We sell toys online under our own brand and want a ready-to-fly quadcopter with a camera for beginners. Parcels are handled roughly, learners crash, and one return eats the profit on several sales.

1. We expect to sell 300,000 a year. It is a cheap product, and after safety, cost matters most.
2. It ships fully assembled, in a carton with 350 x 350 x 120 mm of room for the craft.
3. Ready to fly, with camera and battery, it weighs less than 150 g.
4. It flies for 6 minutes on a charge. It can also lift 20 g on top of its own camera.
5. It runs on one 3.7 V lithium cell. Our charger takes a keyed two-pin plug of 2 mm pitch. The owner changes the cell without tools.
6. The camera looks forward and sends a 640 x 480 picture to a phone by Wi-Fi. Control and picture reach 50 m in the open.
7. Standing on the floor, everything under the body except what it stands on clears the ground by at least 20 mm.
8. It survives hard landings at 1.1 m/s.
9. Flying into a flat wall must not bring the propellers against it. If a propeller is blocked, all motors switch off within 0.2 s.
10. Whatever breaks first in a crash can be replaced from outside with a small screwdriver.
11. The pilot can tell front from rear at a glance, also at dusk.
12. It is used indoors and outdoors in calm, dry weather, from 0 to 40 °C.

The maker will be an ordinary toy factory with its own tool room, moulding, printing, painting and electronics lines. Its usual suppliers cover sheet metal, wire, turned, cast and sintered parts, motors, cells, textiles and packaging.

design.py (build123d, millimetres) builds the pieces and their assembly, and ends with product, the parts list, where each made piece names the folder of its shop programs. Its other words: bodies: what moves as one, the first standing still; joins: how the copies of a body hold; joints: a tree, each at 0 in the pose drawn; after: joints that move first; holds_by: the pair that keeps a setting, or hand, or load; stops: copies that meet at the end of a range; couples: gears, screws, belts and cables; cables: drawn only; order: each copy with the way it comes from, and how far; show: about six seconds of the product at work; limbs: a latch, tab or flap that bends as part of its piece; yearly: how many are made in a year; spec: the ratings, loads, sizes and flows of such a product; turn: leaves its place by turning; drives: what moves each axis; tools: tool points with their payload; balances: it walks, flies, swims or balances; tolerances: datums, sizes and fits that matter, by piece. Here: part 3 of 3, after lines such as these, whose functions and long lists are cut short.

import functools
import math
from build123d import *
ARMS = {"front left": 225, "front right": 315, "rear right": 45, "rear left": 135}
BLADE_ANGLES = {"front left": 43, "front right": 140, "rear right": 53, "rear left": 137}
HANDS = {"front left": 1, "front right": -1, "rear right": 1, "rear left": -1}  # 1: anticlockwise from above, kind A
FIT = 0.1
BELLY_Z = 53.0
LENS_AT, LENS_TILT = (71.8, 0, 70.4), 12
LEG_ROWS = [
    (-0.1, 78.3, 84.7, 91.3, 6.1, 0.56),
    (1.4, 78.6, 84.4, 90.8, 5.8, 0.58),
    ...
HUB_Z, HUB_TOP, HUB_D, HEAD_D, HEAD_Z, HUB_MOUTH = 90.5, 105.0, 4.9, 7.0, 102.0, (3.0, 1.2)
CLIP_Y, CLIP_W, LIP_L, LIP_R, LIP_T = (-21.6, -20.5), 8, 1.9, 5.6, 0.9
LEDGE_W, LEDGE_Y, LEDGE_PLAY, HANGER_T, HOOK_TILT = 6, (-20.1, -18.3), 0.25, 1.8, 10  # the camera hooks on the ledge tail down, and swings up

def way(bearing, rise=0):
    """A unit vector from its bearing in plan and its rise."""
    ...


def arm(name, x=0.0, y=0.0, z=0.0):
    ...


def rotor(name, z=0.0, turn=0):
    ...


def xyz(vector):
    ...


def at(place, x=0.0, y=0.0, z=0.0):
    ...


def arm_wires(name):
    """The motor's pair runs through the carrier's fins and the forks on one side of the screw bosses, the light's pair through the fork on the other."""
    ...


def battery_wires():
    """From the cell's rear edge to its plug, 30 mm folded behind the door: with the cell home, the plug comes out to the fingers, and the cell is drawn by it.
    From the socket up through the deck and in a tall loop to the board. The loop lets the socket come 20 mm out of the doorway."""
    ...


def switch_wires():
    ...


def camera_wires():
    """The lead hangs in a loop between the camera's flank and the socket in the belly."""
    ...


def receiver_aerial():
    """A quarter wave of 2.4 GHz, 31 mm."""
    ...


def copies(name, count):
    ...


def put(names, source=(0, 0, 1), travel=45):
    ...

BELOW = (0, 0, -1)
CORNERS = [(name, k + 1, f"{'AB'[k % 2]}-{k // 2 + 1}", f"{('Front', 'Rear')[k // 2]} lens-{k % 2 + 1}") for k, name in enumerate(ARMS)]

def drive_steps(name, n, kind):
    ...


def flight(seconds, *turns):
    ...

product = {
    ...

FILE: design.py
    "balances": True,
    # VBAT: the cell, 3.7 V, 4.3 A in hover and 7.5 A at most, by the 9 A plug and its AWG 22 lead to J1. It feeds the four motors, 1.8 A each in a spurt,
    #   by an AWG 28 pair down each arm from J2 to J5; Q1 to Q4 switch their low sides through the shunts R14 and R15.
    #   A blocked rotor draws up to 5 A, 3 A over what its duty cycle should: U1 reads that on the shunts and shuts all four gates within 0.1 s.
    # VSW: VBAT through the slide switch and its pair, 3.7 V, 0.35 A. It feeds the four light boards, up to 19 mA each for their two LEDs together, by a pair down each arm
    #   from J6 to J9, switched by Q5, and the camera, 0.23 A, by its three-wire lead from J10 (supply, shutter, ground).
    # +3V0: regulator U4 on VSW, 3 V, 40 mA, for controller U1, inertial sensor U2 and receiver U3, whose aerial is the wire on J11.
    # The slide switch is the stop: without VSW the gates are pulled down and the rotors stand.
    # In the camera a ribbon joins the lens module, and a coaxial lead the aerial, to the Wi-Fi module.
    "cables": [*[lead for name in ARMS for lead in arm_wires(name)], *battery_wires(), *switch_wires(), *camera_wires(), receiver_aerial()],
    "order": [
        {"put": ["Lower shell-1"]},
        *[put([copy], way(ARMS[name], 90 + LENS_TILT), 30) for name, n, _, lens in CORNERS for copy in (lens, f"Light board-{n}")],
        put(["Camera socket-1"], BELOW, 20),
        {"put": ["Battery door-1"], "path": [[0, FIT, 0.7], [0, 0, 40]]},
        {"put": ["Foam pad-1"], "path": [[0, 2, 0], [0, 0, 40]]},
        put(["Deck-1"]),
        put(copies("Deck screw", 2)),
        put(["Switch-1", "Switch knob-1"]),
        *[step for name, n, kind, _ in CORNERS for step in drive_steps(name, n, kind)],
        put(["Main board-1"]),
        put(copies("Board screw", 3)),
        {"group": "top", "steps": [{"put": ["Upper shell-1"]}, put([*copies("Front light guide", 2), *copies("Rear light guide", 2)], travel=20)]},
        put(["@top"]),
        put(copies("Shell screw", 16), BELOW),
        put(copies("Leg", 4), BELOW),
        put(copies("Leg screw", 4), BELOW, 70),
        put(copies("Guard", 4)),
        put(copies("Guard screw", 4)),
        put(copies("Collar", 4)),
        put([f"Propeller {kind}" for _, _, kind, _ in CORNERS]),
        *[put([f"Propeller screw-{n}"], way(BLADE_ANGLES[name] + 90 * HANDS[name]), 20) for name, n, _, _ in CORNERS],
        {"group": "aerial", "steps": [{"put": ["Aerial tube-1"]}, put(["Aerial-1"], (0, -1, 0), 55), put(["Aerial cap-1"], (0, 1, 0), 30)]},
        {"group": "camera", "steps": [
            {"put": ["Camera bottom-1"]},
            put(["Wi-Fi module-1"], travel=15),
            put(["Lens module-1"], travel=15),  # its ribbon is plugged in while the case is open
            put(["@aerial"], travel=15),
            put(["Camera top-1"], travel=15),
            put(["Camera screw-1"], BELOW, 20),
            put(["Camera nose-1"], (0, -1, 0), 15),
            put(copies("Nose screw", 2), (0, -1, 0), 20),
        ]},
        {"put": ["@camera"], "turn": {"at": [0, CLIP_Y[0], BELLY_Z], "axis": [-1, 0, 0], "angle": HOOK_TILT}, "path": [[0, -LIP_L, 0], [0, 0, -60]]},
        put(copies("Mount screw", 2), (0, 1, 0), 40),
        put(["Camera plug-1"], BELOW, 20),
        # The cell and its plug go in last, through the open door, as at every change
        put(["Battery-1"], (0, 1, 0), 60),
        {"group": "battery lead", "steps": [{"put": ["Battery socket-1"]}, put(["Battery plug-1"], (-1, 0, 0), 8)]},
        put(["@battery lead"], (0, 1, 0), 30),
    ],
    "show": [{"light": True, "seconds": 0.6}, flight(1.2, 1, 1, 1, 1), flight(1.6, 5, 5, 5, 5), flight(1.3, 9, 7, 9, 7), flight(1.3, 11, 9, 13, 11)],
    "spec": {"size": [315, 315, 105], "grams": 120, "volts": 3.7, "watts": 16, "run_hours": 0.1,
             # A hard landing at 1.1 m/s, and each rotor's lift at full throttle
             "loads": [*[{"on": f"Leg-{n}", "newtons": 25, "way": [0, 0, 1], "at": xyz(at(arm(name), LEG_ROWS[0][2]))} for name, n, _, _ in CORNERS],
                       *[{"on": f"Propeller {kind}", "newtons": 0.5, "way": [0, 0, 1], "at": xyz(at(rotor(name, HUB_TOP)))} for name, _, kind, _ in CORNERS]]},
}
